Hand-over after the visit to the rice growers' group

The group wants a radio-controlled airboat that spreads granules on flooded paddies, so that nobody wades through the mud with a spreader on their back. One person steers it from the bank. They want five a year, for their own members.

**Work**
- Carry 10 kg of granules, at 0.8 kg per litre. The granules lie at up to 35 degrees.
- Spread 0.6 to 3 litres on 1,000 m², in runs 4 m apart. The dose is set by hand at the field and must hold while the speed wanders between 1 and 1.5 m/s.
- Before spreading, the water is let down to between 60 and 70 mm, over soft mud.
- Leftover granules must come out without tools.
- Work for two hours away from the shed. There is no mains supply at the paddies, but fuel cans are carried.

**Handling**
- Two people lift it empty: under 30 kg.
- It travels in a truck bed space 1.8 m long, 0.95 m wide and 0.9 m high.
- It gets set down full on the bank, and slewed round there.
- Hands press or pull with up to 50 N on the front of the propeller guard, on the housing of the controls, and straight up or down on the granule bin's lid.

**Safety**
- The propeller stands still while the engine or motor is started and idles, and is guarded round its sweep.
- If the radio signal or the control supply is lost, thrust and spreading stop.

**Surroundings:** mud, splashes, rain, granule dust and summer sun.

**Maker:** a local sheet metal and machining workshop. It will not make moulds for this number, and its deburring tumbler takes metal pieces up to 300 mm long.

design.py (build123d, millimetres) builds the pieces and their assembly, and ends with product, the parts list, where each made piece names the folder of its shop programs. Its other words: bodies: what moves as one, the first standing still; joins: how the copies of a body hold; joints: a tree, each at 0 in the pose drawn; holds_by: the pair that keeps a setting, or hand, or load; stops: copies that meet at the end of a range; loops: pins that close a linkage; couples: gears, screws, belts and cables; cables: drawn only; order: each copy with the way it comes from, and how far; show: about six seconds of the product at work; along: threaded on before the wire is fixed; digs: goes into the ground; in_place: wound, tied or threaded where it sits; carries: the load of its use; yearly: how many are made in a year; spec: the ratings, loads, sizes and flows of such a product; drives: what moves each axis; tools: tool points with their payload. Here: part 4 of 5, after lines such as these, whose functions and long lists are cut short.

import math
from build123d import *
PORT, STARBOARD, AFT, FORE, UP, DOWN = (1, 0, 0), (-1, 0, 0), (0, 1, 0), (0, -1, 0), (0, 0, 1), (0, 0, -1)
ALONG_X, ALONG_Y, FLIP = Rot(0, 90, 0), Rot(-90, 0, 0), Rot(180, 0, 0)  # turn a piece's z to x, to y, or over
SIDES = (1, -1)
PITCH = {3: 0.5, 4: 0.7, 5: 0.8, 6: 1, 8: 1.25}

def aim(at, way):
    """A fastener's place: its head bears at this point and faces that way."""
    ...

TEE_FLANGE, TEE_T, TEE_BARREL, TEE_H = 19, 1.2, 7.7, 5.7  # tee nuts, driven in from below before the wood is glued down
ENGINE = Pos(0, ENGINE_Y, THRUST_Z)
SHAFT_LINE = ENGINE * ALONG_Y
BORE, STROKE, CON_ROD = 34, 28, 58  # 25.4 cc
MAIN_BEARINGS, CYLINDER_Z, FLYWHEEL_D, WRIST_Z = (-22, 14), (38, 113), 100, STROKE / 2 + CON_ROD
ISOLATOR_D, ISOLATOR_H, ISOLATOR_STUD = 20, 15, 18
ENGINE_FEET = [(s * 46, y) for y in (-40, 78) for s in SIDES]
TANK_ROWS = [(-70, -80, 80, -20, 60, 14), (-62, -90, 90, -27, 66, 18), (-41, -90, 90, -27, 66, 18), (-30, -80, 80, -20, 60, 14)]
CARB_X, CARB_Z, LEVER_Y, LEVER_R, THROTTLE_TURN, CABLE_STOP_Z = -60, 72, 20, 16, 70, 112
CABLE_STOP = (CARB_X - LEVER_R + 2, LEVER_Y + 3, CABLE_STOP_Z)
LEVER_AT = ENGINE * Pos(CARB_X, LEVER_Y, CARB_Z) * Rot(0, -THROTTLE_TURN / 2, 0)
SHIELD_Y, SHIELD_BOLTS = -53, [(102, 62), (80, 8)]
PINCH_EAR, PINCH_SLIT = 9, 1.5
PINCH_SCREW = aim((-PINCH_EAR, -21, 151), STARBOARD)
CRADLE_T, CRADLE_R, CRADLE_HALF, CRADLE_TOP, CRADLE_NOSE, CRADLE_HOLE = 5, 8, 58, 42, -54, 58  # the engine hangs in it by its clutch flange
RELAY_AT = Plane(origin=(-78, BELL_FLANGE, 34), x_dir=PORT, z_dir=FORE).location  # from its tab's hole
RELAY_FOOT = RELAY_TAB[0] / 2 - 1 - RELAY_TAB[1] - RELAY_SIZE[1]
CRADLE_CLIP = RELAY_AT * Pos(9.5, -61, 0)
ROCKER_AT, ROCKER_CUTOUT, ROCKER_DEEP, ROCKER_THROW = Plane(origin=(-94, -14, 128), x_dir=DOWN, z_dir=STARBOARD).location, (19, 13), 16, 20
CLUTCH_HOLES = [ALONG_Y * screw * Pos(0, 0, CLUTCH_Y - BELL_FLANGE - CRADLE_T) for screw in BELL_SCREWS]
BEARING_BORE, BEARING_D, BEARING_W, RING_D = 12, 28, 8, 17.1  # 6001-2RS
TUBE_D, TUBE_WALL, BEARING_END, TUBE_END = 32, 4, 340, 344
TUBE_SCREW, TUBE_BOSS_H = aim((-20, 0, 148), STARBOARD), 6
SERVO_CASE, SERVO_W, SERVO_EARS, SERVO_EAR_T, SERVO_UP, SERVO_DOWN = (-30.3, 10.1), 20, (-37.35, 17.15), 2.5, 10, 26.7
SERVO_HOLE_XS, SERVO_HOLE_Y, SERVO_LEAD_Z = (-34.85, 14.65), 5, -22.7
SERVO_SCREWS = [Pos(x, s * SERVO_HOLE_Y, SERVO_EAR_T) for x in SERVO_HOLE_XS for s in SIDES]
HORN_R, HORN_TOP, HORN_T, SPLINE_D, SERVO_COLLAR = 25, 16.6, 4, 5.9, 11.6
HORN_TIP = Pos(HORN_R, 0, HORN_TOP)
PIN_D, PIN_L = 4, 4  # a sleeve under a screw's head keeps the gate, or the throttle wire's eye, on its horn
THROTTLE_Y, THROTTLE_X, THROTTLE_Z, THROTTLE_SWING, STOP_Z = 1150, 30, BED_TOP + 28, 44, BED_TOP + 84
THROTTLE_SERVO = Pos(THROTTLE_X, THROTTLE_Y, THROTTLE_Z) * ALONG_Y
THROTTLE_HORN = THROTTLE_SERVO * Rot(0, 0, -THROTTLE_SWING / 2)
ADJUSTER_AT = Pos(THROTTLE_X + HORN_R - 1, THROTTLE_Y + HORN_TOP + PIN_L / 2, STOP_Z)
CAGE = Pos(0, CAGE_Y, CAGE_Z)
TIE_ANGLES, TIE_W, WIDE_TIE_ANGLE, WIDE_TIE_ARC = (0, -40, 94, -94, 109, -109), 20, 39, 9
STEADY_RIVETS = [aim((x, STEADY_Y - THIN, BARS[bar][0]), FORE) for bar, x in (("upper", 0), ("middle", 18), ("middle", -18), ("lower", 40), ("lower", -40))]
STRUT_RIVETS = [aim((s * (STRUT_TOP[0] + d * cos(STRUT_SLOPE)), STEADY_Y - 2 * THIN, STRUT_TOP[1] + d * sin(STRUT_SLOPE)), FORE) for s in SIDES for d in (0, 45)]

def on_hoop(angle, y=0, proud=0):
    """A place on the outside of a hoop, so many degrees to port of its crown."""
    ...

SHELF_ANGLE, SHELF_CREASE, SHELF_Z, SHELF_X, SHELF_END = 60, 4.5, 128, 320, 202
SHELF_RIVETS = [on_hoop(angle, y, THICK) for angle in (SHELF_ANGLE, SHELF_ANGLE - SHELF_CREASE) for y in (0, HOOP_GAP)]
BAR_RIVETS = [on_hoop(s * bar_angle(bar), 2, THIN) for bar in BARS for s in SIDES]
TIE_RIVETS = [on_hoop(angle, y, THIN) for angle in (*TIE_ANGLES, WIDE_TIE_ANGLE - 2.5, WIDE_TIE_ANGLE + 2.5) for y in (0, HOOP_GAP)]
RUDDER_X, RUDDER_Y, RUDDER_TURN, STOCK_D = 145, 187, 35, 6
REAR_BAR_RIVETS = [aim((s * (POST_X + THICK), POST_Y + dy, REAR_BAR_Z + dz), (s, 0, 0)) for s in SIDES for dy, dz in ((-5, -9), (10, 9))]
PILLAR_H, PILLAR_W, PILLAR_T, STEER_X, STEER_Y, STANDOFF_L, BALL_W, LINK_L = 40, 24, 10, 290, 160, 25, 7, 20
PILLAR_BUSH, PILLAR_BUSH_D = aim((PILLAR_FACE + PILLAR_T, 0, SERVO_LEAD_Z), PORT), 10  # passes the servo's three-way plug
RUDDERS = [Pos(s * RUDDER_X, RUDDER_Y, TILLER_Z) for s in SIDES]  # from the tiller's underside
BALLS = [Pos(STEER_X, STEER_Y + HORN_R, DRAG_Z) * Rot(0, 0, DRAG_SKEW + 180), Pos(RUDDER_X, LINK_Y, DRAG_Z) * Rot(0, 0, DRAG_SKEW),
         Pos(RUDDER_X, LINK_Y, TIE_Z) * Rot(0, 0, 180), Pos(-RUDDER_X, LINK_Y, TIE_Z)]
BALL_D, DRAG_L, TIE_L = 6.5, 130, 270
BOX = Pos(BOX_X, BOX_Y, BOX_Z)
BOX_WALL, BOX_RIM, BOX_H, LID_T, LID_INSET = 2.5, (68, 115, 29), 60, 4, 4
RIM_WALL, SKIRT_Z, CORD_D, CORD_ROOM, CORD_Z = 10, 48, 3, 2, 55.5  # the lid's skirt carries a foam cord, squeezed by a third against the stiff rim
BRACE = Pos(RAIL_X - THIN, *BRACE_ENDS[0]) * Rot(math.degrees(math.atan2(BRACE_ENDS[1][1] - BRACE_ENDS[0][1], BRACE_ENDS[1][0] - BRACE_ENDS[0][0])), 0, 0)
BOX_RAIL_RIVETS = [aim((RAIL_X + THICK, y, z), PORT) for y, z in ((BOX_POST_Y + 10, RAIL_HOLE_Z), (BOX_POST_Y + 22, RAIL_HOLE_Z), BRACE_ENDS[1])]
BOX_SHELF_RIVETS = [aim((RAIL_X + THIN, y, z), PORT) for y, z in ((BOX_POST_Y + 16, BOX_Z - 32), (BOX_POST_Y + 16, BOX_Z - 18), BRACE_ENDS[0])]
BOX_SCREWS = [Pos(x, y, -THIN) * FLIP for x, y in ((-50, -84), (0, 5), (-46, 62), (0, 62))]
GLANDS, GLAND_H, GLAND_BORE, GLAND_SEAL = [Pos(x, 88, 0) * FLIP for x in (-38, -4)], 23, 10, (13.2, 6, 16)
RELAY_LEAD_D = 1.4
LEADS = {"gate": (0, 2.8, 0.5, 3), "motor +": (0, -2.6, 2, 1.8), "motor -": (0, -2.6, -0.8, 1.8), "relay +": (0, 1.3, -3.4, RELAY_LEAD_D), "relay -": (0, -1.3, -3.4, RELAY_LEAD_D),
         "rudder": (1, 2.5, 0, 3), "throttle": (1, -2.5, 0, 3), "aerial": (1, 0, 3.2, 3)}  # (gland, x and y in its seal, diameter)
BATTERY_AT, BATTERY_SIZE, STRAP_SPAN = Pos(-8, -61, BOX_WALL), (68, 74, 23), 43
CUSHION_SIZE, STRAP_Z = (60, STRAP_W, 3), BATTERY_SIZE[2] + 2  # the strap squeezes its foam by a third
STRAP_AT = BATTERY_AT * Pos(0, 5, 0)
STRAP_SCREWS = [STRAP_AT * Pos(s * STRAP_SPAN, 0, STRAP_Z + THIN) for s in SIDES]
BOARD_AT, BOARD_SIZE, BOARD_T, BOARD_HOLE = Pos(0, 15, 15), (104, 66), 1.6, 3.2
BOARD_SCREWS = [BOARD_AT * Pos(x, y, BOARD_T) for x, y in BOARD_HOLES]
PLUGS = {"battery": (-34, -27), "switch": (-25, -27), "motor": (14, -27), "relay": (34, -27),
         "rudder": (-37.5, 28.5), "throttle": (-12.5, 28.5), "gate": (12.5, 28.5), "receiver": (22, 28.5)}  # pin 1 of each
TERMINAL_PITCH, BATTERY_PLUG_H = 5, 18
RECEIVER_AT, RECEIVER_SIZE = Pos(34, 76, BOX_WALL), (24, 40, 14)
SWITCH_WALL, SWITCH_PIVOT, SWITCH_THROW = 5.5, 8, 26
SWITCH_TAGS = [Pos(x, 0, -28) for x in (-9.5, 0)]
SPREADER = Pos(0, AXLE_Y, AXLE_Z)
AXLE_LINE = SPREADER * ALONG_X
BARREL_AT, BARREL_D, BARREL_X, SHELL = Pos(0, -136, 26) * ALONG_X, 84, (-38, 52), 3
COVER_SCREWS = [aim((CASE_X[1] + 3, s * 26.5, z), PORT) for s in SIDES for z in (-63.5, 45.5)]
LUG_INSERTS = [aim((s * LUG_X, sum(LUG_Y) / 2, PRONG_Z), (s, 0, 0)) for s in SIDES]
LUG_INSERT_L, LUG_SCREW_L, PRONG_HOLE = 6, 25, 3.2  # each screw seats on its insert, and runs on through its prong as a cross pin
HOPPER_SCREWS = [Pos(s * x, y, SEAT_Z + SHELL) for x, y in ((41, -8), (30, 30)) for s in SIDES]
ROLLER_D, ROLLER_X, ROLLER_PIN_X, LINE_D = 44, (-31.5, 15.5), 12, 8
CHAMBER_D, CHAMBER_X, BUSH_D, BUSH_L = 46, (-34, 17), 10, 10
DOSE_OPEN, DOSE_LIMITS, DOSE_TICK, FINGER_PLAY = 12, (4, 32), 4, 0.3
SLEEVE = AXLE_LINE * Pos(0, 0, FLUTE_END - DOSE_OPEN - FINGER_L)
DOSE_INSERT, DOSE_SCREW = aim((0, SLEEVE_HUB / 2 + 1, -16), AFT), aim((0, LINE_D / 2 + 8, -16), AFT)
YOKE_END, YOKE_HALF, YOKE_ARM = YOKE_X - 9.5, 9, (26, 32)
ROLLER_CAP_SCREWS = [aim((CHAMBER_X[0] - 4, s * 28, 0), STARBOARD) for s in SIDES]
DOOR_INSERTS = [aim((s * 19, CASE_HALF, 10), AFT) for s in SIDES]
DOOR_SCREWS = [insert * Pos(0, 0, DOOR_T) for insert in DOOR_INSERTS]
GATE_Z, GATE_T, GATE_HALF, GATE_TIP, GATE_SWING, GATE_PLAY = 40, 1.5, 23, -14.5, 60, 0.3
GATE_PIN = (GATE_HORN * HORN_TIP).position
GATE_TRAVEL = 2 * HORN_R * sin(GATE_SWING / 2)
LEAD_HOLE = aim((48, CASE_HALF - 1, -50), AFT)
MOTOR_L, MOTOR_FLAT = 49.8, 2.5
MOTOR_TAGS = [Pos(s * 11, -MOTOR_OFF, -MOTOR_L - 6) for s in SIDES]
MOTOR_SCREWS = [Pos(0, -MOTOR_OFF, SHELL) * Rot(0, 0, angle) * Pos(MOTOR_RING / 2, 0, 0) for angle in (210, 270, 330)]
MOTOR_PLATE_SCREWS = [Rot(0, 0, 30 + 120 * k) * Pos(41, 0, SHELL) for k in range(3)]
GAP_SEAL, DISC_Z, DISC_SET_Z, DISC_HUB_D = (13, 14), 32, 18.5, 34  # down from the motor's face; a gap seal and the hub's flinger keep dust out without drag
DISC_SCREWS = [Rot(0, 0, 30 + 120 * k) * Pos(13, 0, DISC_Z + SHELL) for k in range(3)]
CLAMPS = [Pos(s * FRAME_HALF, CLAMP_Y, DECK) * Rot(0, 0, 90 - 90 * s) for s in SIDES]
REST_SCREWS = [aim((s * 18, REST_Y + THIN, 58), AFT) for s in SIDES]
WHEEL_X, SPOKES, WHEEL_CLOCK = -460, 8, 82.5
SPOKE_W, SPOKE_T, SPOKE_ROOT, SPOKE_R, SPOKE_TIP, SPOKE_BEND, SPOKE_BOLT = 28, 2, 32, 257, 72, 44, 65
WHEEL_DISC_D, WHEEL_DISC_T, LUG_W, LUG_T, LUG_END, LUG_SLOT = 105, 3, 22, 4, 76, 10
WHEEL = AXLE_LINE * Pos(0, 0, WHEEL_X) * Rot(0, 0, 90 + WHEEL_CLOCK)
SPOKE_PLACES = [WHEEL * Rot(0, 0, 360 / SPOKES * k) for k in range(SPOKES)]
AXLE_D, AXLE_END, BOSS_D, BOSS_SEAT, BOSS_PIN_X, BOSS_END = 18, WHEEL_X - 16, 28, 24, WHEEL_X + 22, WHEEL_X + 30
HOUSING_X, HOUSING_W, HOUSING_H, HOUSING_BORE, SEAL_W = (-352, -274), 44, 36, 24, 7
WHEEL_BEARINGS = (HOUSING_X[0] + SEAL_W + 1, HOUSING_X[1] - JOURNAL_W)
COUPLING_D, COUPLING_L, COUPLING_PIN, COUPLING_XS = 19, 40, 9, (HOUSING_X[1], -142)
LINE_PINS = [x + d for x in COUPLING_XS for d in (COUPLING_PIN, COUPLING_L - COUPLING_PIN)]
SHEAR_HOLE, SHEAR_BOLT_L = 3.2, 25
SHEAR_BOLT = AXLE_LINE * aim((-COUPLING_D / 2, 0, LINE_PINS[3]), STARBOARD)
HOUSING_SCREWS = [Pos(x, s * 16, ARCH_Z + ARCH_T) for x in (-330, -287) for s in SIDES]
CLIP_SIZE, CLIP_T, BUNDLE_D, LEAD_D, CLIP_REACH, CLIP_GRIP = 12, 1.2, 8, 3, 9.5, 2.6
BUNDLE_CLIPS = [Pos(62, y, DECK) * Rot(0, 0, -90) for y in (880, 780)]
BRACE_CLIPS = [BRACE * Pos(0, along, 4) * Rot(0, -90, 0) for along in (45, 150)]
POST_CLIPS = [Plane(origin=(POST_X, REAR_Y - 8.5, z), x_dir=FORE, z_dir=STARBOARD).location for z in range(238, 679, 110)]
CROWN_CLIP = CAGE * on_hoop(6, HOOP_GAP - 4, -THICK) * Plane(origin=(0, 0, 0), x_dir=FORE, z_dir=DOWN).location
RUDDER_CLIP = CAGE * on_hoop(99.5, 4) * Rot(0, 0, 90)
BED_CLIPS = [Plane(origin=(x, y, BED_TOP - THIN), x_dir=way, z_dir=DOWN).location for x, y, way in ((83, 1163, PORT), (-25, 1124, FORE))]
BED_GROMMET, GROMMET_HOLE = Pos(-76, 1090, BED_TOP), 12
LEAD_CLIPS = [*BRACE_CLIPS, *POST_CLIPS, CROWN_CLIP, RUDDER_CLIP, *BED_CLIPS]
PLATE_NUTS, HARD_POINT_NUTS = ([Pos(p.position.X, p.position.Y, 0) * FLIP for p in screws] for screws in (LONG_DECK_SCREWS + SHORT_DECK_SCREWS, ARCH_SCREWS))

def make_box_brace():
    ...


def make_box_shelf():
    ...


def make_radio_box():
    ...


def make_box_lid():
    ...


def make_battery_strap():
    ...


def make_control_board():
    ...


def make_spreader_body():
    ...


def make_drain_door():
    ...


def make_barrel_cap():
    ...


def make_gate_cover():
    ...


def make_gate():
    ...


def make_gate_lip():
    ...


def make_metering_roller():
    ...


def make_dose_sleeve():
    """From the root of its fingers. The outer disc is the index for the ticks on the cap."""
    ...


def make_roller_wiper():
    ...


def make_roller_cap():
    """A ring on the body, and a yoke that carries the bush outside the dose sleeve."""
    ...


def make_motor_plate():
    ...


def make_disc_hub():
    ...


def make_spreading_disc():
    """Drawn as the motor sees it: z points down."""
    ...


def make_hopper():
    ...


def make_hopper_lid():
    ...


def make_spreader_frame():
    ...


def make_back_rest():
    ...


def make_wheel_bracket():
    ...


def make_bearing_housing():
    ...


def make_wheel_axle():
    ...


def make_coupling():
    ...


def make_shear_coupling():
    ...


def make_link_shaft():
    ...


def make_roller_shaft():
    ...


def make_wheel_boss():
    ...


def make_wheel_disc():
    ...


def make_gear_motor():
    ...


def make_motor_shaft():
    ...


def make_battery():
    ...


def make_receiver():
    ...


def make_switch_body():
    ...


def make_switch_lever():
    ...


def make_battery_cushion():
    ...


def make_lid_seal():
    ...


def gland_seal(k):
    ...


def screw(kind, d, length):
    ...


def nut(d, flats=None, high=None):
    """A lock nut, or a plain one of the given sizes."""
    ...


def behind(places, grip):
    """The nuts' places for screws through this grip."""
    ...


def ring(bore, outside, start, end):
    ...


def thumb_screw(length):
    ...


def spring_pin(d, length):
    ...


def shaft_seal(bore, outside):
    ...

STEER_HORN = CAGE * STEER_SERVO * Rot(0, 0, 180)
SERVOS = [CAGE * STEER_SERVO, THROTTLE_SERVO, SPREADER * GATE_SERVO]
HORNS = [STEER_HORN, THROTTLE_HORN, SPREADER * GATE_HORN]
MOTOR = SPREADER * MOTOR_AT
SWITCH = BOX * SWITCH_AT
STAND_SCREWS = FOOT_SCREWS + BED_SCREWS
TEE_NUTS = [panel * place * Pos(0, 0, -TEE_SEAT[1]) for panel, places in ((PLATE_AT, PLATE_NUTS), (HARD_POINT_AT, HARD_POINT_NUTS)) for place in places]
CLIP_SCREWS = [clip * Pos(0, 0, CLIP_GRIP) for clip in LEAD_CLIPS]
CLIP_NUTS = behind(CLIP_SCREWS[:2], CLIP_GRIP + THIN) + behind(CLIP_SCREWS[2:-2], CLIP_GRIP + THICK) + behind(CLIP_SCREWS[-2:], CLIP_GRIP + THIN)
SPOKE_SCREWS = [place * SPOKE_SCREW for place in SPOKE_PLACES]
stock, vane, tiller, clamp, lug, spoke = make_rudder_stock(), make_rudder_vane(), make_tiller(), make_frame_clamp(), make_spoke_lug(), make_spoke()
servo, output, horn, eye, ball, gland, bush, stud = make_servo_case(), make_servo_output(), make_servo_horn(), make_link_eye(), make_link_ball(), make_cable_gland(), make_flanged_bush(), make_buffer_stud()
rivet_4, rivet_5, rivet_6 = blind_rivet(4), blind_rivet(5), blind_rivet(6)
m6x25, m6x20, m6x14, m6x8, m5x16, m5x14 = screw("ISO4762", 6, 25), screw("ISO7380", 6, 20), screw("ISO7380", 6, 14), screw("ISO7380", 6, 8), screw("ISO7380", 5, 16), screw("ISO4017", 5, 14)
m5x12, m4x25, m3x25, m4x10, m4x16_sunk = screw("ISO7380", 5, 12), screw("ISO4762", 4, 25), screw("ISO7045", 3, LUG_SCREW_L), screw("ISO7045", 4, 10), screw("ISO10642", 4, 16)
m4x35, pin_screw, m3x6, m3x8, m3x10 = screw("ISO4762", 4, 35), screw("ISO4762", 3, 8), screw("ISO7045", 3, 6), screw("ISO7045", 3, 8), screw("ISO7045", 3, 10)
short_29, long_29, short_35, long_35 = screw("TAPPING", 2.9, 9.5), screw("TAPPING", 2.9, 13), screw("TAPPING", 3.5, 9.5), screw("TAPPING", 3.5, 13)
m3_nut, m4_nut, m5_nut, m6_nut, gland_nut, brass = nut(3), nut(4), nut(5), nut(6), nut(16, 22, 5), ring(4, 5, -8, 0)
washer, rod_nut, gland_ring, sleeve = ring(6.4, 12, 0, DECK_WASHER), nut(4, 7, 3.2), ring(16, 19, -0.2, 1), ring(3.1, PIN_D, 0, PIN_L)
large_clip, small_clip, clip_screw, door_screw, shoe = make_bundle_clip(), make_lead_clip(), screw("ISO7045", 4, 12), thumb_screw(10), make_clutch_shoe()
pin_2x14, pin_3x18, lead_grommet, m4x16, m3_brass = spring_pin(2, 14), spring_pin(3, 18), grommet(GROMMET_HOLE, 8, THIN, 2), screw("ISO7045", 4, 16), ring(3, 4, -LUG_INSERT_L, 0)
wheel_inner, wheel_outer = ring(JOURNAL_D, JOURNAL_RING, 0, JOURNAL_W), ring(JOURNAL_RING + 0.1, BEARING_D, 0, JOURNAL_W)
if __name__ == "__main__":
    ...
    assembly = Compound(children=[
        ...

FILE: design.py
        BRACE * make_box_brace(),  # Box brace-1
        BOX * make_box_shelf(),  # Box shelf-1
        *[place * rivet_5 for place in BOX_RAIL_RIVETS],  # Rail rivet
        *[place * rivet_4 for place in BOX_SHELF_RIVETS],  # Shelf rivet
        BOX * make_radio_box(),  # Radio box-1
        *[BOX * place * short_35 for place in BOX_SCREWS],  # Box screw
        *[BOX * place * gland for place in GLANDS],  # Cable gland
        *[BOX * place * gland_ring for place in GLANDS],  # Gland ring
        BOX * GLANDS[0] * gland_seal(0),  # Five-lead seal-1
        BOX * GLANDS[1] * gland_seal(1),  # Three-lead seal-1
        *[BOX * place * gland_nut for place in behind(GLANDS, BOX_WALL)],  # Gland nut
        BOX * BATTERY_AT * make_battery(),  # Battery-1
        BOX * STRAP_AT * Pos(0, 0, BATTERY_SIZE[2]) * make_battery_cushion(),  # Battery cushion-1
        BOX * STRAP_AT * Pos(0, 0, STRAP_Z) * make_battery_strap(),  # Battery strap-1
        BOX * BOARD_AT * make_control_board(),  # Control board-1
        *[BOX * place * short_29 for place in STRAP_SCREWS + BOARD_SCREWS],  # Board screw
        BOX * RECEIVER_AT * make_receiver(),  # Receiver-1
        SWITCH * make_switch_body(),  # Stop switch-1
        SWITCH * ring(12, 16, 0, 1),  # Switch washer-1
        SWITCH * Pos(0, 0, SWITCH_PIVOT) * Rot(0, SWITCH_THROW / 2, 0) * make_switch_lever(),  # Switch lever-1
        SWITCH * Pos(0, 0, SWITCH_WALL) * nut(12, 14, 2.5),  # Switch nut-1
        BOX * Pos(0, 0, CORD_Z) * make_lid_seal(),  # Lid seal-1
        BOX * make_box_lid(),  # Box lid-1
        SPREADER * make_spreader_body(),  # Spreader body-1
        SPREADER * BARREL_AT * Pos(0, 0, BARREL_X[1]) * make_barrel_cap(),  # Barrel cap-1
        MOTOR * make_motor_plate(),  # Motor plate-1
        MOTOR * make_gear_motor(),  # Disc motor-1
        MOTOR * make_motor_shaft(),  # Disc motor shaft-1
        *[MOTOR * place * m3x6 for place in MOTOR_SCREWS],  # Motor screw
        *[MOTOR * place * long_29 for place in MOTOR_PLATE_SCREWS],  # Motor plate screw
        MOTOR * make_disc_hub(),  # Disc hub-1
        MOTOR * aim((0, MOTOR_FLAT + 8, DISC_SET_Z), AFT) * screw("ISO4026", 4, 8),  # Disc set screw-1
        MOTOR * make_spreading_disc(),  # Spreading disc-1
        *[MOTOR * place * m3x10 for place in DISC_SCREWS],  # Disc screw
        *[SPREADER * aim((x, 0, 0), STARBOARD) * bush for x in (CHAMBER_X[1], YOKE_END)],  # Roller bush
        SPREADER * make_roller_wiper(),  # Roller wiper-1
        AXLE_LINE * make_metering_roller(),  # Metering roller-1
        AXLE_LINE * make_roller_shaft(),  # Roller shaft-1
        AXLE_LINE * Pos(0, 0, ROLLER_PIN_X) * ALONG_X * spring_pin(3, 24),  # Roller pin-1
        SLEEVE * make_dose_sleeve(),  # Dose sleeve-1
        SLEEVE * DOSE_INSERT * ring(4, 5, -6, 0),  # Dose insert-1
        SLEEVE * DOSE_SCREW * thumb_screw(8),  # Dose screw-1
        AXLE_LINE * make_roller_cap(),  # Roller cap-1
        *[SPREADER * place * long_29 for place in ROLLER_CAP_SCREWS + COVER_SCREWS],  # Cover screw
        SPREADER * make_drain_door(),  # Drain door-1
        *[SPREADER * place * brass for place in DOOR_INSERTS],  # Door insert
        *[SPREADER * place * door_screw for place in DOOR_SCREWS],  # Door screw
        SPREADER * make_gate_lip(),  # Gate lip-1
        SPREADER * Pos(0, 0, GATE_Z) * make_gate(),  # Gate-1
        SPREADER * make_gate_cover(),  # Gate cover-1
        *[SERVOS[2] * place * short_35 for place in SERVO_SCREWS],  # Gate servo screw
        *[place * lead_grommet for place in (SPREADER * LEAD_HOLE, BED_GROMMET)],  # Lead grommet
        SPREADER * make_hopper(),  # Hopper-1
        *[SPREADER * place * long_35 for place in HOPPER_SCREWS + REST_SCREWS],  # Hopper screw
        SPREADER * make_hopper_lid(),  # Hopper lid-1
        Location() * make_spreader_frame(),  # Spreader frame-1
        *[SPREADER * place * m3_brass for place in LUG_INSERTS],  # Lug insert
        *[SPREADER * place * m3x25 for place in LUG_INSERTS],  # Lug screw
        *[place * clamp for place in CLAMPS],  # Frame clamp
        SPREADER * make_back_rest(),  # Back rest-1
        SPREADER * make_wheel_bracket(),  # Wheel bracket-1
        SPREADER * make_bearing_housing(),  # Bearing housing-1
        *[SPREADER * place * m4x16_sunk for place in HOUSING_SCREWS],  # Housing screw
        *[AXLE_LINE * Pos(0, 0, x) * wheel_inner for x in WHEEL_BEARINGS],  # Wheel bearing inner ring
        *[AXLE_LINE * Pos(0, 0, x) * wheel_outer for x in WHEEL_BEARINGS],  # Wheel bearing outer ring
        AXLE_LINE * Pos(0, 0, HOUSING_X[0]) * shaft_seal(AXLE_D, BEARING_D),  # Axle seal-1
        AXLE_LINE * make_wheel_axle(),  # Wheel axle-1
        AXLE_LINE * Pos(0, 0, COUPLING_XS[0]) * make_coupling(),  # Coupling-1
        AXLE_LINE * Pos(0, 0, COUPLING_XS[1]) * make_shear_coupling(),  # Shear coupling-1
        AXLE_LINE * make_link_shaft(),  # Link shaft-1
        *[AXLE_LINE * Pos(0, 0, x) * ALONG_X * pin_3x18 for x in LINE_PINS[:3]],  # Coupling pin
        SHEAR_BOLT * screw("ISO7045", 3, SHEAR_BOLT_L),  # Shear bolt-1
        behind([SHEAR_BOLT], COUPLING_D)[0] * m3_nut,  # Shear nut-1
        AXLE_LINE * make_wheel_boss(),  # Wheel boss-1
        AXLE_LINE * Pos(0, 0, BOSS_PIN_X) * ALONG_X * spring_pin(4, 24),  # Wheel pin-1
        WHEEL * make_wheel_disc(),  # Wheel disc-1
        *[place * lug for place in SPOKE_PLACES],  # Spoke lug
        *[place * spoke for place in SPOKE_PLACES],  # Spoke
        *[place * m5x14 for place in SPOKE_SCREWS],  # Spoke screw
        *[place * m5_nut for place in behind(SPOKE_SCREWS, SPOKE_T + LUG_T)],  # Spoke nut
        *[place * large_clip for place in BUNDLE_CLIPS],  # Bundle clip
        *[place * small_clip for place in [*LEAD_CLIPS, ENGINE * CRADLE_CLIP]],  # Lead clip
        *[place * clip_screw for place in CLIP_SCREWS],  # Clip screw
        *[place * m4_nut for place in CLIP_NUTS],  # Clip nut
    ])


# ================================================================ product
def each(name, *numbers):
    """Copies 1 to n, or first to last."""
    first, last = (1, *numbers)[-2:]
    return [f"{name}-{k}" for k in range(first, last + 1)]


def point(place, x=0, y=0, z=0):
    return [round(v, 3) for v in (place * Pos(x, y, z)).position]


def facing(place):
    return [round(v, 4) for v in Plane(place).z_dir]


def put(copies, way=UP, travel=40):
    names = [copies] if isinstance(copies, str) else copies
    return {"put": [name if name[0] == "@" or name[-1].isdigit() else f"{name}-1" for name in names], "from": list(way), "travel": travel}


def fasten(name, places, first=1, travel=20):
    """Each fastener goes in along its own axis; those that face the same way share a step."""
    ways = {}
    for k, place in enumerate(places, first):
        ways.setdefault(tuple(facing(place)), []).append(f"{name}-{k}")
    return [put(names, way, travel) for way, names in ways.items()]


def group(name, *steps):
    return {"group": name, "steps": list(steps)}


def made(material, finish, *names):
    return {name: {"folder": name.lower().replace(" ", "_"), "material": material, "finish": finish} for name in names}


def bought(article, *names, **words):
    return {name: {"bought": article, **words} for name in names}


def stainless(size, *names):
    return bought(size, *names, finish="stainless steel")


def thread(male, d, place, length, pitch=None):
    return {"male": male, "d": d, "pitch": pitch or PITCH[d], "from": point(place), "to": point(place, z=-length)}


def hinge(name, on, place, axis, limits=None, **words):
    return {"name": name, "type": "hinge", "on": on, "moves": name, "at": point(place), "axis": list(axis), **({"range": limits} if limits else {}), **words}


def cable(d, finish, *stations, bodies=("hull", "hull")):
    """A lead through these points, leaving each toward the next."""
    spots = [Vector(*station) for station in stations]
    legs = [(b - a).normalized() for a, b in zip(spots, spots[1:])]
    ways = [(a + b).normalized() for a, b in zip(legs[:1] + legs, legs + legs[-1:])]
    owners = [bodies[0], *["hull"] * (len(spots) - 2), bodies[1]]
    return {"d": d, "finish": finish, "through": [[body, [round(v, 2) for v in spot], [round(v, 3) for v in way]] for body, spot, way in zip(owners, spots, ways)]}


def plug(name, pin=0, rise=0):
    """A point over one of the board's headers."""
    x, y = PLUGS[name]
    return point(BOX * BOARD_AT, x + pin, y, BOARD_T + rise)


def terminal(name, pin):
    """Out of the front of a screw terminal, and up."""
    x, y = PLUGS[name]
    return [point(BOX * BOARD_AT, x + pin, y - out, BOARD_T + rise) for out, rise in ((4.6, 4), (8.6, 5.6), (10.4, 10))]


def through_clip(place, aside=0):
    return [point(place, aside - CLIP_REACH, y, CLIP_T + LEAD_D / 2) for y in (-6, 6)]


def under_relay(x, z):
    """Out of the kill relay's potting."""
    return [point(ENGINE * RELAY_AT, x, RELAY_FOOT - out, z) for out in (0, 5)]


def through_gland(lead):
    gland, x, y, _ = LEADS[lead]
    return [point(BOX * GLANDS[gland], x, y, z) for z in (-14, -4, GLAND_H - 3, GLAND_H + 8)]


ENGINE_UNIT = "brush cutter engine, two-stroke, 26 cc, 0.8 kW at 7500 rpm, with magneto, stop switch, carburettor, recoil starter, tank and 54 mm centrifugal clutch"
CLUTCH_UNIT = "brush cutter clutch housing with 54 mm drum in ball bearings, 28 mm tube clamp with M4 locating hole, 7 mm square socket"
BOARD_UNIT = "windsurf board, hard glass-epoxy shell on a solid EPS core, with mast track, cut down to 1610 mm by the board shop"
SERVO_UNIT = "waterproof standard servo, metal gears, 6 V, 2.6 A stall, 180 deg, 2 N m"
MOTOR_UNIT = "gear motor 37 mm, 12 V, 1000 rpm, 0.04 N m"

SWITCH_UNIT = "sealed toggle switch, on-off, 10 A, with M12 bush"
GLAND_UNIT = "nylon cable gland M16 x 1.5 with slit multi-hole seal"
BUFFER_UNIT = "rubber buffer mount 20 x 15 M6, two studs 18 mm"
BEARING_UNIT = "sealed ball bearing 6001-2RS, 12 x 28 x 8"
WHEEL_BEARING_UNIT = "sealed ball bearing 6902-2RS, 15 x 28 x 7"
LINK_UNIT = "model ball link M4, 3 mm bore"
ENGINE_PARTS = {"Crankcase": ("aluminium", "aluminium", 620), "Cylinder": ("aluminium", "aluminium", 330), "Crankshaft": ("steel", "steel", 370),
                "Main bearing inner ring": ("steel", "steel", 8), "Main bearing outer ring": ("steel", "steel", 13), "Flywheel": ("aluminium", "aluminium", 300), "Clutch shoe": ("sintered steel", "steel", 45),
                "Connecting rod": ("steel", "steel", 40), "Piston": ("aluminium", "aluminium", 45), "Spark plug": ("ceramic", "white", 25), "Plug boot": ("silicone", "dark grey rubber", 25),
                "Ignition coil": ("epoxy and iron", "black plastic", 110), "Muffler": ("steel", "blackened steel", 230), "Carburettor": ("aluminium", "aluminium", 105),
                "Throttle lever": ("steel", "zinc steel", 7), "Air cleaner": ("PP", "black plastic", 60), "Engine shroud": ("PA6-GF30", "#b8343a plastic", 170),
                "Muffler cover": ("PA6-GF30", "#2a2a2c plastic", 140), "Recoil starter": ("PA6-GF30", "#2a2a2c plastic", 180), "Fuel tank": ("HDPE", "#b9a58c plastic", 115), "Fuel cap": ("HDPE", "black plastic", 10),
                "Engine switch": ("PA6", "black plastic", 4), "Engine rocker": ("PA6", "red plastic", 1)}
ENGINE_THREADS = {"Crankcase": [thread(False, 6, place, 16) for place in CLUTCH_HOLES],
                  "Muffler cover": [thread(False, 5, aim((x, SHIELD_Y, z), FORE), 11) for x, z in SHIELD_BOLTS]}
ENGINE_COPIES = [copy for name in ENGINE_PARTS for copy in each(name, 2 if name.endswith(("ring", "shoe")) else 1)]
SHEET, BAR, STAINLESS, STEEL, NYLON = "aluminium 5052-H32", "aluminium 6061-T6", "stainless steel 304", "mild steel S235", "PA12"
CREAM, RED, WHITE, WHEEL_PAINT = "#efe9d2 plastic", "#c23a40 plastic", "#f0e8e4 plastic", "#4c4a48 paint"
LEVER_TIP, THROTTLE_TIP = point(LEVER_AT, -LEVER_R, 3), point(THROTTLE_HORN * HORN_TIP, z=PIN_L / 2)
BOWDEN = [point(ADJUSTER_AT, z=3), point(ADJUSTER_AT, z=40), (88, 1145, 580), (78, 1107, 660), (10, 1065, 702), (-58, 1034, 676), point(ENGINE * Pos(*CABLE_STOP), z=62), point(ENGINE * Pos(*CABLE_STOP))]
BED_CLIP_NUMBERS = [LEAD_CLIPS.index(clip) + 1 for clip in BED_CLIPS]
DECK_RUN = [(118, 1235, 275), (84, 1170, 212), (70, 1110, 201), (66, 930, 201),
            *[spot for clip in BUNDLE_CLIPS for spot in (point(clip, x, 0, CLIP_T + BUNDLE_D / 2) for x in (-6, 6))], (54, 722, 204), (49, 668, 256)]  # under the stand to the spreader


def servo_unit(k):
    return [f"Servo {part}-{k}" for part in ("case", "output", "horn")]


def bearing(name, k):
    return [f"{name} {part} ring-{k}" for part in ("inner", "outer")]


def link_rod(name, first, place):
    """A threaded rod with a lock nut and a ball link at each end."""
    ends = zip((first, first + 1), (facing(place * FLIP), facing(place)))
    return group(f"{name} link", put(f"{name} rod"), *[step for k, way in ends for step in (put(f"Rod nut-{k}", way), put([f"Link eye-{k}", f"Link ball-{k}"], way))])


def rudder(k):
    return [f"Rudder stock-{k}", f"Rudder vane-{k}", f"Tiller-{k}", f"Tiller pin-{k}", f"Link nut-{k}", *each("Vane screw", 4 * k - 3, 4 * k)]


product = {
    "name": "Radio-controlled paddy spreading airboat",
    "yearly": 5,
    "pieces": {
        **made("plywood", "#efe9d2 paint", "Hard point"),
        **made("plywood", "#45464c paint", "Deck plate"),
        **made("acetal (POM)", "black plastic", "Pivot block"),
        **made("rubber", "black rubber", "Deck pad", "Roller wiper", "Gate lip"),
        **made(BAR, "aluminium", "Front sleeper", "Middle sleeper", "Rear sleeper", "Port rail", "Starboard rail", "Box post", "Shaft tube",
               "Propeller driver", "Propeller washer", "Servo pillar", "Tiller", "Bearing housing", "Coupling", "Shear coupling"),
        **made(SHEET, "aluminium", "Stand foot", "Stand leg", "Engine bed", "Engine cradle", "Heat shield", "Throttle bracket", "Front hoop", "Rear hoop", "Top bar", "Upper bar", "Middle bar", "Lower bar",
               "Cage tie", "Wide tie", "Servo shelf", "Steady plate", "Port strut", "Starboard strut", "Port post", "Starboard post", "Rear bar", "Rudder vane", "Box brace", "Box shelf",
               "Battery strap", "Back rest", "Wheel bracket"),
        **made(STAINLESS, "stainless steel", "Propeller shaft", "Rudder stock", "Gate", "Disc hub", "Spreader frame", "Frame clamp", "Wheel axle", "Link shaft", "Roller shaft"),
        **made(STEEL, WHEEL_PAINT, "Wheel boss", "Wheel disc", "Spoke lug"),
        **made("spring steel", WHEEL_PAINT, "Spoke"),
        **made(NYLON, RED, "Spreader body", "Gate cover", "Roller cap", "Drain door", "Motor plate", "Hopper lid"),
        **made(NYLON, WHITE, "Hopper", "Barrel cap", "Spreading disc", "Metering roller", "Dose sleeve"),
        **made(NYLON, "#b4b4b0 plastic", "Radio box"),
        **made(NYLON, "#b5d99a plastic", "Box lid"),
        **made("FR4", "green", "Control board"),
        **{name: {"bought": ENGINE_UNIT, "material": material, "finish": finish, "grams": grams, **({"threads": ENGINE_THREADS[name]} if name in ENGINE_THREADS else {})}
           for name, (material, finish, grams) in ENGINE_PARTS.items()},
        **bought(BOARD_UNIT, "Surfboard", material="glass-epoxy laminate", finish=CREAM, grams=5800),
        **bought(BOARD_UNIT, "Track", material="PA6", finish="black plastic", grams=40),
        **bought(CLUTCH_UNIT, "Clutch housing", material="aluminium", finish="aluminium", grams=260,
                 threads=[thread(False, 5, PINCH_SCREW * Pos(0, 0, -PINCH_EAR - PINCH_SLIT / 2), 10), thread(False, 4, TUBE_SCREW, TUBE_BOSS_H)]),
        **bought(CLUTCH_UNIT, "Clutch drum", material="steel", finish="steel", grams=120),
        **bought("bore circlip DIN 472 28 x 1.2, groove 29.4 x 1.3, stainless", "Circlip", material="stainless spring steel 301", finish="stainless steel", grams=1.8, flexible=True),
        **bought("parallel key DIN6885 A 3 x 3 x 16, steel C45", "Driver key", material="steel C45", finish="bright steel", grams=1.08),
        **bought("tee nut M6, four prongs, short barrel 4.5 mm, stainless", "Tee nut", material="stainless steel", finish="stainless steel", grams=3.2, threads=[thread(False, 6, Pos(0, 0, TEE_T), TEE_H)]),
        **{name: {"bought": f"knurled thumb screw M4 x {length}, with collar, head 16 x 9.5", "material": "stainless steel 303", "finish": "stainless steel", "grams": 8.5, "threads": [thread(True, 4, Location(), length)]}
           for name, length in (("Dose screw", 8), ("Door screw", 10))},
        **bought("model aeroplane propeller 16 x 6, three blades, pusher, hub drilled for four M4", "Propeller", material="PA6-GF30", finish="black plastic", grams=120),
        **bought(BUFFER_UNIT, "Isolator foot", "Isolator head", material="zinc steel", finish="zinc steel", grams=8.6, threads=[thread(True, 6, Location(), ISOLATOR_STUD)]),
        **bought(BUFFER_UNIT, "Isolator rubber", material="rubber CR", finish="black rubber", grams=3.9),
        **bought(SERVO_UNIT, "Servo case", material="PA6-GF30", finish="black plastic", grams=58.8),
        **bought(SERVO_UNIT, "Servo output", material="brass", finish="brass", grams=1.2),
        **bought("aluminium servo horn, 25 teeth, 25 mm, with its screw", "Servo horn", material="aluminium", finish="#c8505a paint", grams=3, threads=[thread(False, 3, HORN_TIP, HORN_T)]),
        **bought(MOTOR_UNIT, "Disc motor", material="steel", finish="zinc steel", grams=147, threads=[thread(False, 3, place * Pos(0, 0, -SHELL), 4) for place in MOTOR_SCREWS]),
        **bought(MOTOR_UNIT, "Disc motor shaft", material="steel", finish="steel", grams=7),
        **bought("lithium-ion battery pack 3S 11.1 V 4 Ah, with protection board, thermistor and XT30 plug", "Battery", material="lithium-ion cells", finish="blue plastic", grams=225),
        **bought("radio control receiver 2.4 GHz, 6 channels with failsafe and 1.5 m coaxial aerial, 5 V 0.1 A", "Receiver", material="ABS", finish="black plastic", grams=12),
        **bought("sealed vehicle relay IP67, coil 12 V 90 ohm, one resting contact 20 A, with mounting tab and four potted leads", "Kill relay", material="PA6-GF30", finish="black plastic", grams=35),
        **bought(SWITCH_UNIT, "Stop switch", material="brass", finish="nickel plated", grams=20, threads=[thread(True, 12, Pos(0, 0, 12), 11.5, 1)]),
        **bought(SWITCH_UNIT, "Switch lever", material="brass", finish="chrome", grams=5.5),
        **bought("panel nut M12 x 1", "Switch nut", material="brass", finish="nickel plated", grams=1.2, threads=[thread(False, 12, Pos(0, 0, 2.5), 2.5, 1)]),
        **bought(GLAND_UNIT, "Cable gland", material="PA6", finish="light grey plastic", grams=5.4, threads=[thread(True, 16, Location(), 8, 1.5)]),
        **bought(GLAND_UNIT, "Five-lead seal", "Three-lead seal", material="rubber", finish="black rubber", grams=1),
        **bought(GLAND_UNIT, "Gland ring", material="rubber", finish="black rubber", grams=0.1),
        **bought(SWITCH_UNIT, "Switch washer", material="rubber", finish="black rubber", grams=0.1),
        **bought("silicone foam cord 3 mm, closed cell, ends bonded", "Lid seal", material="silicone foam", finish="white rubber", grams=2),
        **bought("self-adhesive foam tape 12 x 3, closed cell", "Battery cushion", material="foam", finish="black rubber", grams=0.3),
        **bought("self-adhesive nylon cable clip, 8 mm", "Bundle clip", material="PA6", finish="black plastic", grams=0.5),
        **bought("nylon P-clip 3 mm, 10 wide, M4, black", "Lead clip", material="PA6", finish="black plastic", grams=0.5, flexible=True),
        **bought("brass spacer sleeve 4 x 4 for M3", "Horn sleeve", material="brass", finish="brass", grams=0.2),
        **bought("gland locknut M16 x 1.5, nylon", "Gland nut", material="PA6", finish="light grey plastic", grams=1.3, threads=[thread(False, 16, Pos(0, 0, 5), 5, 1.5)]),
        **bought(LINK_UNIT, "Link eye", material="PA6", finish="black plastic", grams=0.7, threads=[thread(False, 4, aim((LINK_L, 0, 0), PORT), 13)]),
        **bought(LINK_UNIT, "Link ball", material="brass", finish="brass", grams=0.9),
        **bought("stainless standoff M3 x 25, male-female", "Standoff", material="stainless steel", finish="stainless steel", grams=5,
                 threads=[thread(True, 3, Location(), 6), thread(False, 3, Pos(0, 0, STANDOFF_L), 8)]),
        **bought("Bowden cable adjuster M6", "Cable adjuster", material="brass", finish="nickel plated", grams=6, threads=[thread(True, 6, Location(), 12)]),
        **bought("rubber grommet for a 40 mm hole, 40 x 32, 2 mm panel", "Steady grommet", material="rubber", finish="black rubber", grams=6.9),
        **bought("open rubber grommet, 8 mm bore, for a 12 mm hole in a 2 mm wall", "Lead grommet", material="rubber", finish="black rubber", grams=1.1),
        **bought(f"split rubber cable bush, 4 mm bore, for a {PILLAR_BUSH_D} mm hole", "Cable bush", material="rubber", finish="black rubber", grams=1),
        **bought("rotary shaft seal 18 x 28 x 7, type A, nbr", "Axle seal", material="rubber", finish="black rubber", grams=5.5),
        **bought("flanged plain bush 8 x 10 x 10, flange 15, plastic", "Roller bush", material="filled pa6 with solid lubricant", finish="dark grey plastic", grams=0.55),
        **bought("aluminium blind rivet 4 x 8, dome head", "Bracket rivet", "Steady rivet", "Shelf rivet", "Hoop rivet", "Rear bar rivet", "Rail rivet", material="aluminium", finish="aluminium", grams=0.7, set=True),
        **bought("aluminium blind rivet 4 x 10, dome head", "Post rivet", "Ledge rivet", material="aluminium", finish="aluminium", grams=0.8, set=True),
        **bought("slotted spring pin ISO 8752 2 x 14, stainless", "Tiller pin", material="stainless spring steel 301", finish="stainless steel", grams=0.2, flexible=True),
        **bought("slotted spring pin ISO 8752 3 x 18, stainless", "Coupling pin", material="stainless spring steel 301", finish="stainless steel", grams=0.6, flexible=True),
        **bought(f"nylon pan head screw M3 x {SHEAR_BOLT_L}, PA66", "Shear bolt", material="PA6", finish="white plastic", grams=0.25, threads=[thread(True, 3, Location(), SHEAR_BOLT_L)]),
        **bought("slotted spring pin ISO 8752 3 x 24, stainless", "Roller pin", material="stainless spring steel 301", finish="stainless steel", grams=0.8, flexible=True),
        **bought("slotted spring pin ISO 8752 4 x 24, stainless", "Wheel pin", material="stainless spring steel 301", finish="stainless steel", grams=1.4, flexible=True),
        **bought(BEARING_UNIT, "Bearing inner ring", material="steel", finish="steel", grams=7), **bought(BEARING_UNIT, "Bearing outer ring", material="steel", finish="steel", grams=14),
        **bought(WHEEL_BEARING_UNIT, "Wheel bearing inner ring", material="steel", finish="steel", grams=6), **bought(WHEEL_BEARING_UNIT, "Wheel bearing outer ring", material="steel", finish="steel", grams=10),
        **stainless("ISO7380 M6x14", "Sleeper screw"), **stainless("ISO7380 M6x8", "Deck screw"), **stainless("ISO7089 M6", "Deck washer"), **stainless("ISO7380 M6x20", "Bracket screw"),
        **stainless("ISO4762 M6x25", "Bell screw"), **stainless("ISO4762 M5x20", "Pinch screw"), **stainless("ISO7045 M4x12", "Clip screw"), **stainless("ISO7045 M4x16", "Relay screw"),
        **stainless("ISO7380 M5x16", "Stand screw", "Cage screw"), **stainless("ISO7380 M5x12", "Shield screw"), **stainless("ISO4017 M5x14", "Spoke screw"),
        **stainless("ISO4762 M4x35", "Propeller screw"), **stainless("ISO4762 M4x25", "Block screw"), **stainless(f"ISO7045 M3x{LUG_SCREW_L}", "Lug screw"), **stainless("ISO7045 M4x10", "Servo screw", "Pillar screw", "Tube screw"),
        **stainless("ISO10642 M4x16", "Housing screw"), **stainless("ISO4026 M4x8", "Disc set screw"), **bought(f"INSERT M3x{LUG_INSERT_L}", "Lug insert"), **bought("INSERT M4x8", "Door insert"), **bought("INSERT M4x6", "Dose insert"),
        **stainless("ISO4762 M3x8", "Horn pin"), **stainless("ISO4762 M3x12", "Horn bolt"), **stainless("ISO4762 M3x30", "Port link bolt"), **stainless("ISO4762 M3x20", "Starboard link bolt"),
        **stainless("ISO7045 M3x6", "Motor screw"), **stainless("ISO7045 M3x8", "Vane screw"), **stainless("ISO7045 M3x10", "Disc screw"),
        **stainless("TAPPING 2.9x9.5", "Board screw"), **stainless("TAPPING 2.9x13", "Motor plate screw", "Cover screw"),
        **stainless("TAPPING 3.5x9.5", "Box screw", "Gate servo screw"), **stainless("TAPPING 3.5x13", "Hopper screw"),
        **stainless("ISO4032 M4", "Rod nut"), **stainless("ISO10511 M3", "Link nut", "Shear nut"), **stainless("ISO10511 M4", "Servo nut", "Block nut", "Clip nut", "Relay nut"), **stainless("ISO7040 M5", "Stand nut", "Cage nut", "Spoke nut"),
        **stainless("ISO7040 M6", "Isolator nut", "Cradle nut", "Adjuster nut"), **stainless("ISO10511 M10x1.25", "Propeller nut"),
        **bought(f"ROD M4x{DRAG_L}", "Drag rod", finish="blackened steel"), **bought(f"ROD M4x{TIE_L}", "Tie rod", finish="blackened steel"),
    },
    "bodies": {
        "hull": ["Surfboard-1"],
        "crank": ["Crankshaft-1", "Flywheel-1", *each("Main bearing inner ring", 2), *each("Clutch shoe", 2)],
        "propeller": ["Clutch drum-1", "Propeller shaft-1", "Driver key-1", "Bearing inner ring-1", "Propeller driver-1", "Propeller-1", "Propeller washer-1", "Propeller nut-1", *each("Propeller screw", 4)],
        "connecting rod": ["Connecting rod-1"],
        "piston": ["Piston-1"],
        "throttle": [*servo_unit(2)[1:], "Horn sleeve-1", "Horn pin-1"],
        "throttle lever": ["Throttle lever-1"],
        "steering": [*servo_unit(1)[1:], "Standoff-1", "Horn bolt-1", "Link ball-1"],
        "drag link": ["Link eye-1", "Drag rod-1", "Link eye-2", *each("Rod nut", 2)],
        "port rudder": [*rudder(1), "Port link bolt-1", "Link ball-2", "Link ball-3"],
        "tie link": ["Link eye-3", "Tie rod-1", "Link eye-4", *each("Rod nut", 3, 4)],
        "starboard rudder": [*rudder(2), "Starboard link bolt-1", "Link ball-4"],
        "gate crank": [*servo_unit(3)[1:], "Horn sleeve-2", "Horn pin-2"],
        "gate": ["Gate-1"],
        "disc": ["Disc motor shaft-1", "Disc hub-1", "Disc set screw-1", "Spreading disc-1", *each("Disc screw", 3)],
        "wheel": ["Wheel axle-1", *each("Wheel bearing inner ring", 2), "Coupling-1", "Shear coupling-1", *each("Coupling pin", 3), "Shear bolt-1", "Shear nut-1", "Link shaft-1", "Roller shaft-1", "Roller pin-1", "Metering roller-1",
                  "Wheel boss-1", "Wheel pin-1", "Wheel disc-1", *each("Spoke lug", SPOKES), *each("Spoke", SPOKES), *each("Spoke screw", SPOKES), *each("Spoke nut", SPOKES)],
        "dose": ["Dose sleeve-1", "Dose insert-1", "Dose screw-1"],
        "stop switch": ["Switch lever-1"],
        "engine switch": ["Engine rocker-1"],
    },
    # Screws without a lock nut get thread locker in metal and sealant in the deck; neither is listed as a join
    "joins": [
        ["Track-1", "Surfboard-1", "glue"], ["Hard point-1", "Surfboard-1", "glue"], ["Deck plate-1", "Surfboard-1", "glue"], ["Deck pad-1", "Hard point-1", "glue"],
        # the receiver, the cushion and the deck's clips stick by their own tape
        ["Receiver-1", "Radio box-1", "glue"], ["Battery cushion-1", "Battery-1", "glue"], *[[copy, "Deck plate-1", "glue"] for copy in each("Bundle clip", 2)],
        ["Shaft tube-1", "Clutch housing-1", "clamp"], ["Bearing outer ring-1", "Shaft tube-1", "press"], ["Circlip-1", "Shaft tube-1", "snap"],
        *[[copy, "Bearing housing-1", "press"] for copy in (*each("Wheel bearing outer ring", 2), "Axle seal-1")],
        ["Cable bush-1", "Servo pillar-2", "press"], ["Roller wiper-1", "Spreader body-1", "glue"], ["Gate lip-1", "Spreader body-1", "glue"],
        *[[copy, "Spreader body-1", "press"] for copy in each("Lug insert", 2) + each("Door insert", 2)], ["Dose insert-1", "Dose sleeve-1", "press"],  # melted in with a hot iron
        ["Roller pin-1", "Roller shaft-1", "press"], ["Wheel pin-1", "Wheel axle-1", "press"],
        *[[f"Tiller pin-{k}", f"Tiller-{k}", "press"] for k in (1, 2)], *[[copy, "Coupling-1", "press"] for copy in each("Coupling pin", 2)], ["Coupling pin-3", "Shear coupling-1", "press"],
        *[[*servo_unit(k)[1:], "press"] for k in (1, 2, 3)],  # a 25-tooth spline and the horn's own screw
        *[[copy, "Rear bar-1", "stake"] for copy in each("Rear bar rivet", len(REAR_BAR_RIVETS))],  # blind rivets, upset by their mandrels like all the others
        *[[copy, "Steady plate-1", "stake"] for copy in each("Steady rivet", len(STEADY_RIVETS))],
        ["Box lid-1", "Radio box-1", "snap"], ["Hopper lid-1", "Hopper-1", "snap"], ["Barrel cap-1", "Spreader body-1", "snap"],
        *[[copy, "Wheel disc-1", "weld"] for copy in ["Wheel boss-1", *each("Spoke lug", SPOKES)]],
    ],
    "joints": [
        hinge("crank", "hull", SHAFT_LINE, AFT),
        hinge("propeller", "hull", SHAFT_LINE * Pos(0, 0, BEARING_END), AFT),
        hinge("connecting rod", "crank", ENGINE * Pos(0, 0, STROKE / 2), AFT),
        {"name": "piston", "type": "slide", "on": "hull", "moves": "piston", "at": point(ENGINE, z=WRIST_Z), "axis": list(UP), "range": [-STROKE, 0]},
        hinge("throttle", "hull", THROTTLE_HORN, AFT, [0, THROTTLE_SWING]),
        hinge("throttle lever", "hull", LEVER_AT, AFT, [0, THROTTLE_TURN]),
        hinge("steering", "hull", STEER_HORN, UP, [-RUDDER_TURN, RUDDER_TURN]),
        hinge("drag link", "steering", CAGE * BALLS[0], UP, [-RUDDER_TURN, RUDDER_TURN]),
        hinge("port rudder", "hull", CAGE * RUDDERS[0], UP, [-RUDDER_TURN, RUDDER_TURN]),
        hinge("tie link", "port rudder", CAGE * BALLS[2], UP, [-RUDDER_TURN, RUDDER_TURN]),
        hinge("starboard rudder", "hull", CAGE * RUDDERS[1], UP, [-RUDDER_TURN, RUDDER_TURN]),
        hinge("gate crank", "hull", HORNS[2], UP, [0, GATE_SWING]),
        {"name": "gate", "type": "slide", "on": "hull", "moves": "gate", "at": point(SPREADER, z=GATE_Z), "axis": list(PORT), "range": [0, round(GATE_TRAVEL, 1)]},
        hinge("disc", "hull", MOTOR, UP),
        hinge("wheel", "hull", AXLE_LINE * Pos(0, 0, HOUSING_X[1]), PORT, holds_by="load"),
        {"name": "dose", "type": "slide", "on": "wheel", "moves": "dose", "at": point(SLEEVE), "axis": list(STARBOARD), "range": [limit - DOSE_OPEN for limit in DOSE_LIMITS],
         "holds_by": ["Dose screw-1", "Roller shaft-1"]},
        hinge("stop switch", "hull", SWITCH * Pos(0, 0, SWITCH_PIVOT), -Plane(SWITCH).y_dir, [0, SWITCH_THROW], holds_by=["Switch lever-1", "Stop switch-1"]),
        hinge("engine switch", "hull", ENGINE * ROCKER_AT, -Plane(ROCKER_AT).y_dir, [0, ROCKER_THROW], holds_by=["Engine rocker-1", "Engine switch-1"]),
    ],
    "stops": [{"joint": "dose", "at": limit - DOSE_OPEN, "between": ["Dose sleeve-1", stop]} for limit, stop in zip(DOSE_LIMITS, ("Metering roller-1", "Roller cap-1"))],
    "loops": [
        {"between": ["connecting rod", "piston"], "at": point(ENGINE, z=WRIST_Z), "axis": list(AFT)},
        {"between": ["drag link", "port rudder"], "at": point(CAGE * BALLS[1]), "axis": list(UP)},
        {"between": ["tie link", "starboard rudder"], "at": point(CAGE * BALLS[3]), "axis": list(UP)},
        {"between": ["gate", "gate crank"], "type": "slot", "at": point(SPREADER, GATE_PIN.X, GATE_PIN.Y, GATE_Z), "axis": list(UP), "along": list(AFT)},
    ],
    "couples": [
        {"follows": "throttle lever", "drive": "throttle", "ratio": THROTTLE_TURN / THROTTLE_SWING, "cable": True},  # the carburettor's own spring pulls it back
        {"follows": "propeller", "drive": "crank", "ratio": 1, "between": ["Clutch drum-1", "Clutch shoe-1"], "friction": True},  # above idle
    ],
    "drives": [
        {"joint": "crank", "by": ["Crankcase-1", "Crankshaft-1"], "rated": 1.0, "peak": 1.1, "speed": 45000},
        *[{"joint": joint, "by": servo_unit(k)[:2], "rated": 0.67, "peak": 2, "speed": 375} for k, joint in enumerate(("steering", "throttle", "gate crank"), 1)],
        {"joint": "disc", "by": ["Disc motor-1", "Disc motor shaft-1"], "rated": 0.04, "peak": 0.13, "speed": 6000},
    ],
    "tools": [{"on": "Hopper-1", "at": point(SPREADER, 0, 35, 220), "payload_kg": 10}],
    "carries": [{"on": ["Hopper-1"], "newtons": 100}],
    "digs": each("Spoke", SPOKES),  # it floats, and only its wheel touches the mud
    # Rails: 11.1 V 4 Ah battery, 7 A with everything stalled, through a 10 A fuse and the stop switch.
    # 11.1 V feeds the disc motor (0.65 A, 2 A stall) through its MOSFET and a 0.75 A resettable fuse, which trips within seconds if the disc jams.
    # Each servo (2.6 A stall) has a 6 V 3 A step-down converter of its own. 5 V 0.5 A, from a regulator apart from these, feeds the receiver (0.1 A) and the ATtiny85.
    # The receiver's channels 1 to 3 go straight to the rudder, throttle and gate leads; 4 and 5 go to the ATtiny85, which pulses the disc motor and holds the kill relay.
    # 11.1 V feeds that relay's coil (0.12 A) on the engine's cradle, through a 0.2 A resettable fuse and a MOSFET. Its resting contact earths the magneto,
    # so the stop switch, a flat battery, a lost signal, or a broken, loose or shorted lead from the box stops the engine. The engine's own switch earths it directly.
    # On a lost signal the disc stops, and the receiver's failsafe sets idle, where the clutch lets go, and shuts the gate; without power the gate stays, and the roller stops with the boat.
    "cables": [
        *[cable(2, colour, point(BOX * BATTERY_AT, x, 20, BATTERY_SIZE[2]), point(BOX * BATTERY_AT, x, 22, 38), point(BOX * BATTERY_AT, x - 6, 35, 48),
                plug("battery", pin, BATTERY_PLUG_H + 8), plug("battery", pin, BATTERY_PLUG_H)) for colour, x, pin in (("red plastic", -22, -TERMINAL_PITCH), ("black plastic", -16, 0))],
        *[cable(2, "red plastic", point(SWITCH * tag, z=2), point(SWITCH * tag, z=-6), point(BOX, pin + 2, -64, 42), point(BOX, pin - 22, -30, 42), *terminal("switch", pin)[::-1]) for tag, pin in zip(SWITCH_TAGS, (0, TERMINAL_PITCH))],
        cable(4, "grey plastic", point(BOX * RECEIVER_AT, 0, -14, RECEIVER_SIZE[2]), point(BOX * RECEIVER_AT, 0, -17, 32), plug("receiver", 8, 22), plug("receiver", 8)),
        cable(3, "white plastic", plug("rudder", 2.5), plug("rudder", 2.5, 22), point(BOX, -14, 72, 40), *through_gland("rudder"), (192, 1272, 295), (226, 1286, 266), (280, 1292, 334),
              (305, 1303, 400), *through_clip(RUDDER_CLIP), (326, 1322, 504), (338, 1385, 570), (328, 1412, 636), point(SERVOS[0], 38, 8, SERVO_LEAD_Z), point(SERVOS[0], 22, 0, SERVO_LEAD_Z), point(SERVOS[0], SERVO_CASE[1], 0, SERVO_LEAD_Z)),
        cable(3, "black plastic", plug("throttle", 2.5), plug("throttle", 2.5, 22), point(BOX, -8, 70, 34), *through_gland("throttle"), (160, 1245, 312), (112, 1205, 342), (104, 1158, 388), (80, 1129, 400),
              point(THROTTLE_SERVO, SERVO_CASE[1] + 14, 0, SERVO_LEAD_Z), point(THROTTLE_SERVO, SERVO_CASE[1], 0, SERVO_LEAD_Z)),
        cable(3, "black plastic", plug("gate", 2.5), plug("gate", 2.5, 24), point(BOX, -20, 78, 44), *through_gland("gate"), *[(x + 1.8, y, z) for x, y, z in DECK_RUN],
              point(SPREADER * LEAD_HOLE, 1.6, 0, 12), point(SPREADER * LEAD_HOLE, 1.6, 0, -8), point(SPREADER, 66, 14, -30), point(SERVOS[2], SERVO_CASE[1] + 7, 0, SERVO_LEAD_Z - 8), point(SERVOS[2], SERVO_CASE[1], 0, SERVO_LEAD_Z)),
        *[cable(1.8, "black plastic", *terminal("motor", pin), point(BOX, 14 + pin, -18, 40), point(BOX, -14, 62, 44 + dy), point(BOX, -28, 90, 34 + dy), *through_gland(lead), *[(x - 1.8, y, z + dy) for x, y, z in DECK_RUN],
                point(SPREADER * LEAD_HOLE, -1.6, dy, 12), point(SPREADER * LEAD_HOLE, -1.6, dy, -8), point(SPREADER, 52, 0, -14 + dy), point(SPREADER, 45, -18, 10 + dy), point(SPREADER, 20, -53, 10 + dy),
                point(MOTOR * tag, z=-12), point(MOTOR * tag, z=2))
          for lead, pin, dy, tag in zip(("motor +", "motor -"), (0, TERMINAL_PITCH), SIDES, MOTOR_TAGS)],
        *[cable(RELAY_LEAD_D, "black plastic", *terminal("relay", pin), point(BOX, 32 + pin, -18, 42), point(BOX, -6, 64, 48 + d), point(BOX, -26, 96, 36 + d), *through_gland(lead),
                (132 + d, 1254, 326), (96 + d, 1228, 337), (76 + d, 1192, 362), *through_clip(BED_CLIPS[0], 0.75 * d), (71 + d, 1145, 367), (50, 1134 - d, 367), *through_clip(BED_CLIPS[1], 0.75 * d),
                (-56, 1129 - d, 363), (-74 + d, 1100, 355), point(BED_GROMMET, d, 0, -7), point(BED_GROMMET, d, 0, 6), (-86 + d, 1084, 398), (-82 + d, 1100, 418),
                *through_clip(ENGINE * CRADLE_CLIP, 0.75 * d), *under_relay(3 * d, 6)[::-1]) for lead, pin, d in zip(("relay +", "relay -"), (0, TERMINAL_PITCH), SIDES)],
        # the relay's contact and the engine's own switch each join the magneto's primary to its earthed core, by leads of their own
        *[cable(1.6, "black plastic", *under_relay(3 * d, 19), point(ENGINE, -76 + 2 * d, 72, -16), point(ENGINE, -73 + 2 * d, 54, 4), point(ENGINE, -66 + 2 * d, 44, 38),
                point(ENGINE, -44, 44 + 2 * d, 62), point(ENGINE, -22, 44 + 3 * d, 64)) for d in SIDES],
        *[cable(1.6, "red plastic", point(ENGINE * ROCKER_AT, 0, 3 * d, -ROCKER_DEEP), point(ENGINE * ROCKER_AT, 0, 3 * d, -ROCKER_DEEP - 8), point(ENGINE, -56 - 2 * d, 8, 118),
                point(ENGINE, -50 - 2 * d, 36, 94), point(ENGINE, -36, 44 + 3 * d, 76), point(ENGINE, -22, 44 + 3 * d, 74)) for d in SIDES],
        cable(5, "black rubber", point(ENGINE, 0, 44, 80), point(ENGINE, 0, 44, 120), point(ENGINE, 0, 32, 146), point(ENGINE, 0, 18, 148)),
        cable(5, "clear", point(ENGINE, CARB_X, 40, TANK_ROWS[-1][0]), point(ENGINE, CARB_X - 8, 22, 5), point(ENGINE, CARB_X, 4, 38), point(ENGINE, CARB_X, 4, CARB_Z - 17)),
        cable(1.2, "steel", THROTTLE_TIP, point(ADJUSTER_AT, z=-14), *BOWDEN, LEVER_TIP, bodies=("throttle", "throttle lever")),
        cable(5, "black plastic", *BOWDEN),
        cable(LEAD_D, "dark grey plastic", point(BOX * RECEIVER_AT, 0, 14, RECEIVER_SIZE[2]), point(BOX, 18, 92, 30), *through_gland("aerial"), *[spot for clip in BRACE_CLIPS for spot in through_clip(clip)],
              (160, 1412, 217), (129, 1447, 213), *[spot for clip in POST_CLIPS for spot in through_clip(clip)], (88, 1453, 750), *through_clip(CROWN_CLIP), (-4, 1440, 788)),  # aerial
    ],
    "order": [
        put(["Surfboard", "Track"]), group("hard point", put("Hard point"), put(each("Tee nut", len(PLATE_NUTS) + 1, len(TEE_NUTS)), DOWN)), put("@hard point"),
        group("deck plate", put("Deck plate"), put(each("Tee nut", len(PLATE_NUTS)), DOWN)), put("@deck plate"),
        put(["Front sleeper", "Middle sleeper", "Rear sleeper"]), put(["Port rail", "Starboard rail"]),
        put(each("Sleeper screw", 2) + each("Sleeper screw", 5, 6) + each("Sleeper screw", 9, 10)),
        group("stand", put("Engine bed"), put(each("Stand leg", 2), PORT), put(each("Stand leg", 3, 4), STARBOARD), put("Stand foot-1", PORT), put("Stand foot-2", STARBOARD),
              *fasten("Stand screw", STAND_SCREWS), *fasten("Stand nut", behind(STAND_SCREWS, 0)), put("Throttle bracket"), put(each("Bracket rivet", 2)),
              put(servo_unit(2)[:2], AFT), put(each("Servo screw", 5, 8), AFT), put(each("Servo nut", 4), FORE), put("Servo horn-2", AFT), put("Horn sleeve-1", AFT), put("Horn pin-1", AFT), put("Cable adjuster"), put("Adjuster nut", DOWN, 14),
              put("Lead grommet-2"), put(each("Lead clip", *BED_CLIP_NUMBERS), DOWN), put(each("Clip screw", *BED_CLIP_NUMBERS), DOWN), put(each("Clip nut", *BED_CLIP_NUMBERS))),
        put("@stand"), put(each("Sleeper screw", 3, 4) + each("Sleeper screw", 7, 8)),
        group("engine", put(ENGINE_COPIES), put("Heat shield", FORE, 60), put(each("Shield screw", 2), FORE),
              put(["Clutch housing", "Clutch drum"], AFT), put("Engine cradle", AFT, 170), put(each("Bell screw", 4), AFT),
              put(["Kill relay", f"Lead clip-{len(LEAD_CLIPS) + 1}"], STARBOARD), put(each("Relay screw", 2), AFT), put(each("Relay nut", 2), FORE, 10),
              *[put([f"Isolator {part}-{k}" for part in ("foot", "rubber", "head")], DOWN) for k in range(1, 5)],
              *[{"put": [f"Cradle nut-{k}"], "path": [[0, 0, ISOLATOR_STUD - CRADLE_T + 0.5], [x / 2, 0, 0], [0, 0, -80]]} for k, (x, _) in enumerate(ENGINE_FEET, 1)],
              put("Propeller shaft", AFT, 70), put("Shaft tube", AFT, 290), put(["Tube screw", "Pinch screw"], STARBOARD), put(bearing("Bearing", 1), AFT, 90), put("Circlip", AFT, 90)),
        put("@engine", UP, 150), put(each("Isolator nut", 4), DOWN),
        group("cage", put("Front hoop"), put("Rear hoop", AFT), put(["Top bar", "Upper bar", "Middle bar", "Lower bar"], FORE),
              *fasten("Cage tie", [on_hoop(angle) for angle in TIE_ANGLES]), put("Wide tie", facing(on_hoop(WIDE_TIE_ANGLE))),
              *fasten("Hoop rivet", BAR_RIVETS + TIE_RIVETS), put("Servo shelf", facing(on_hoop(SHELF_ANGLE))), *fasten("Ledge rivet", SHELF_RIVETS),
              put("Steady plate", FORE), put("Steady grommet", FORE), put(["Port strut", "Starboard strut"], FORE), *fasten("Steady rivet", STEADY_RIVETS + STRUT_RIVETS)),
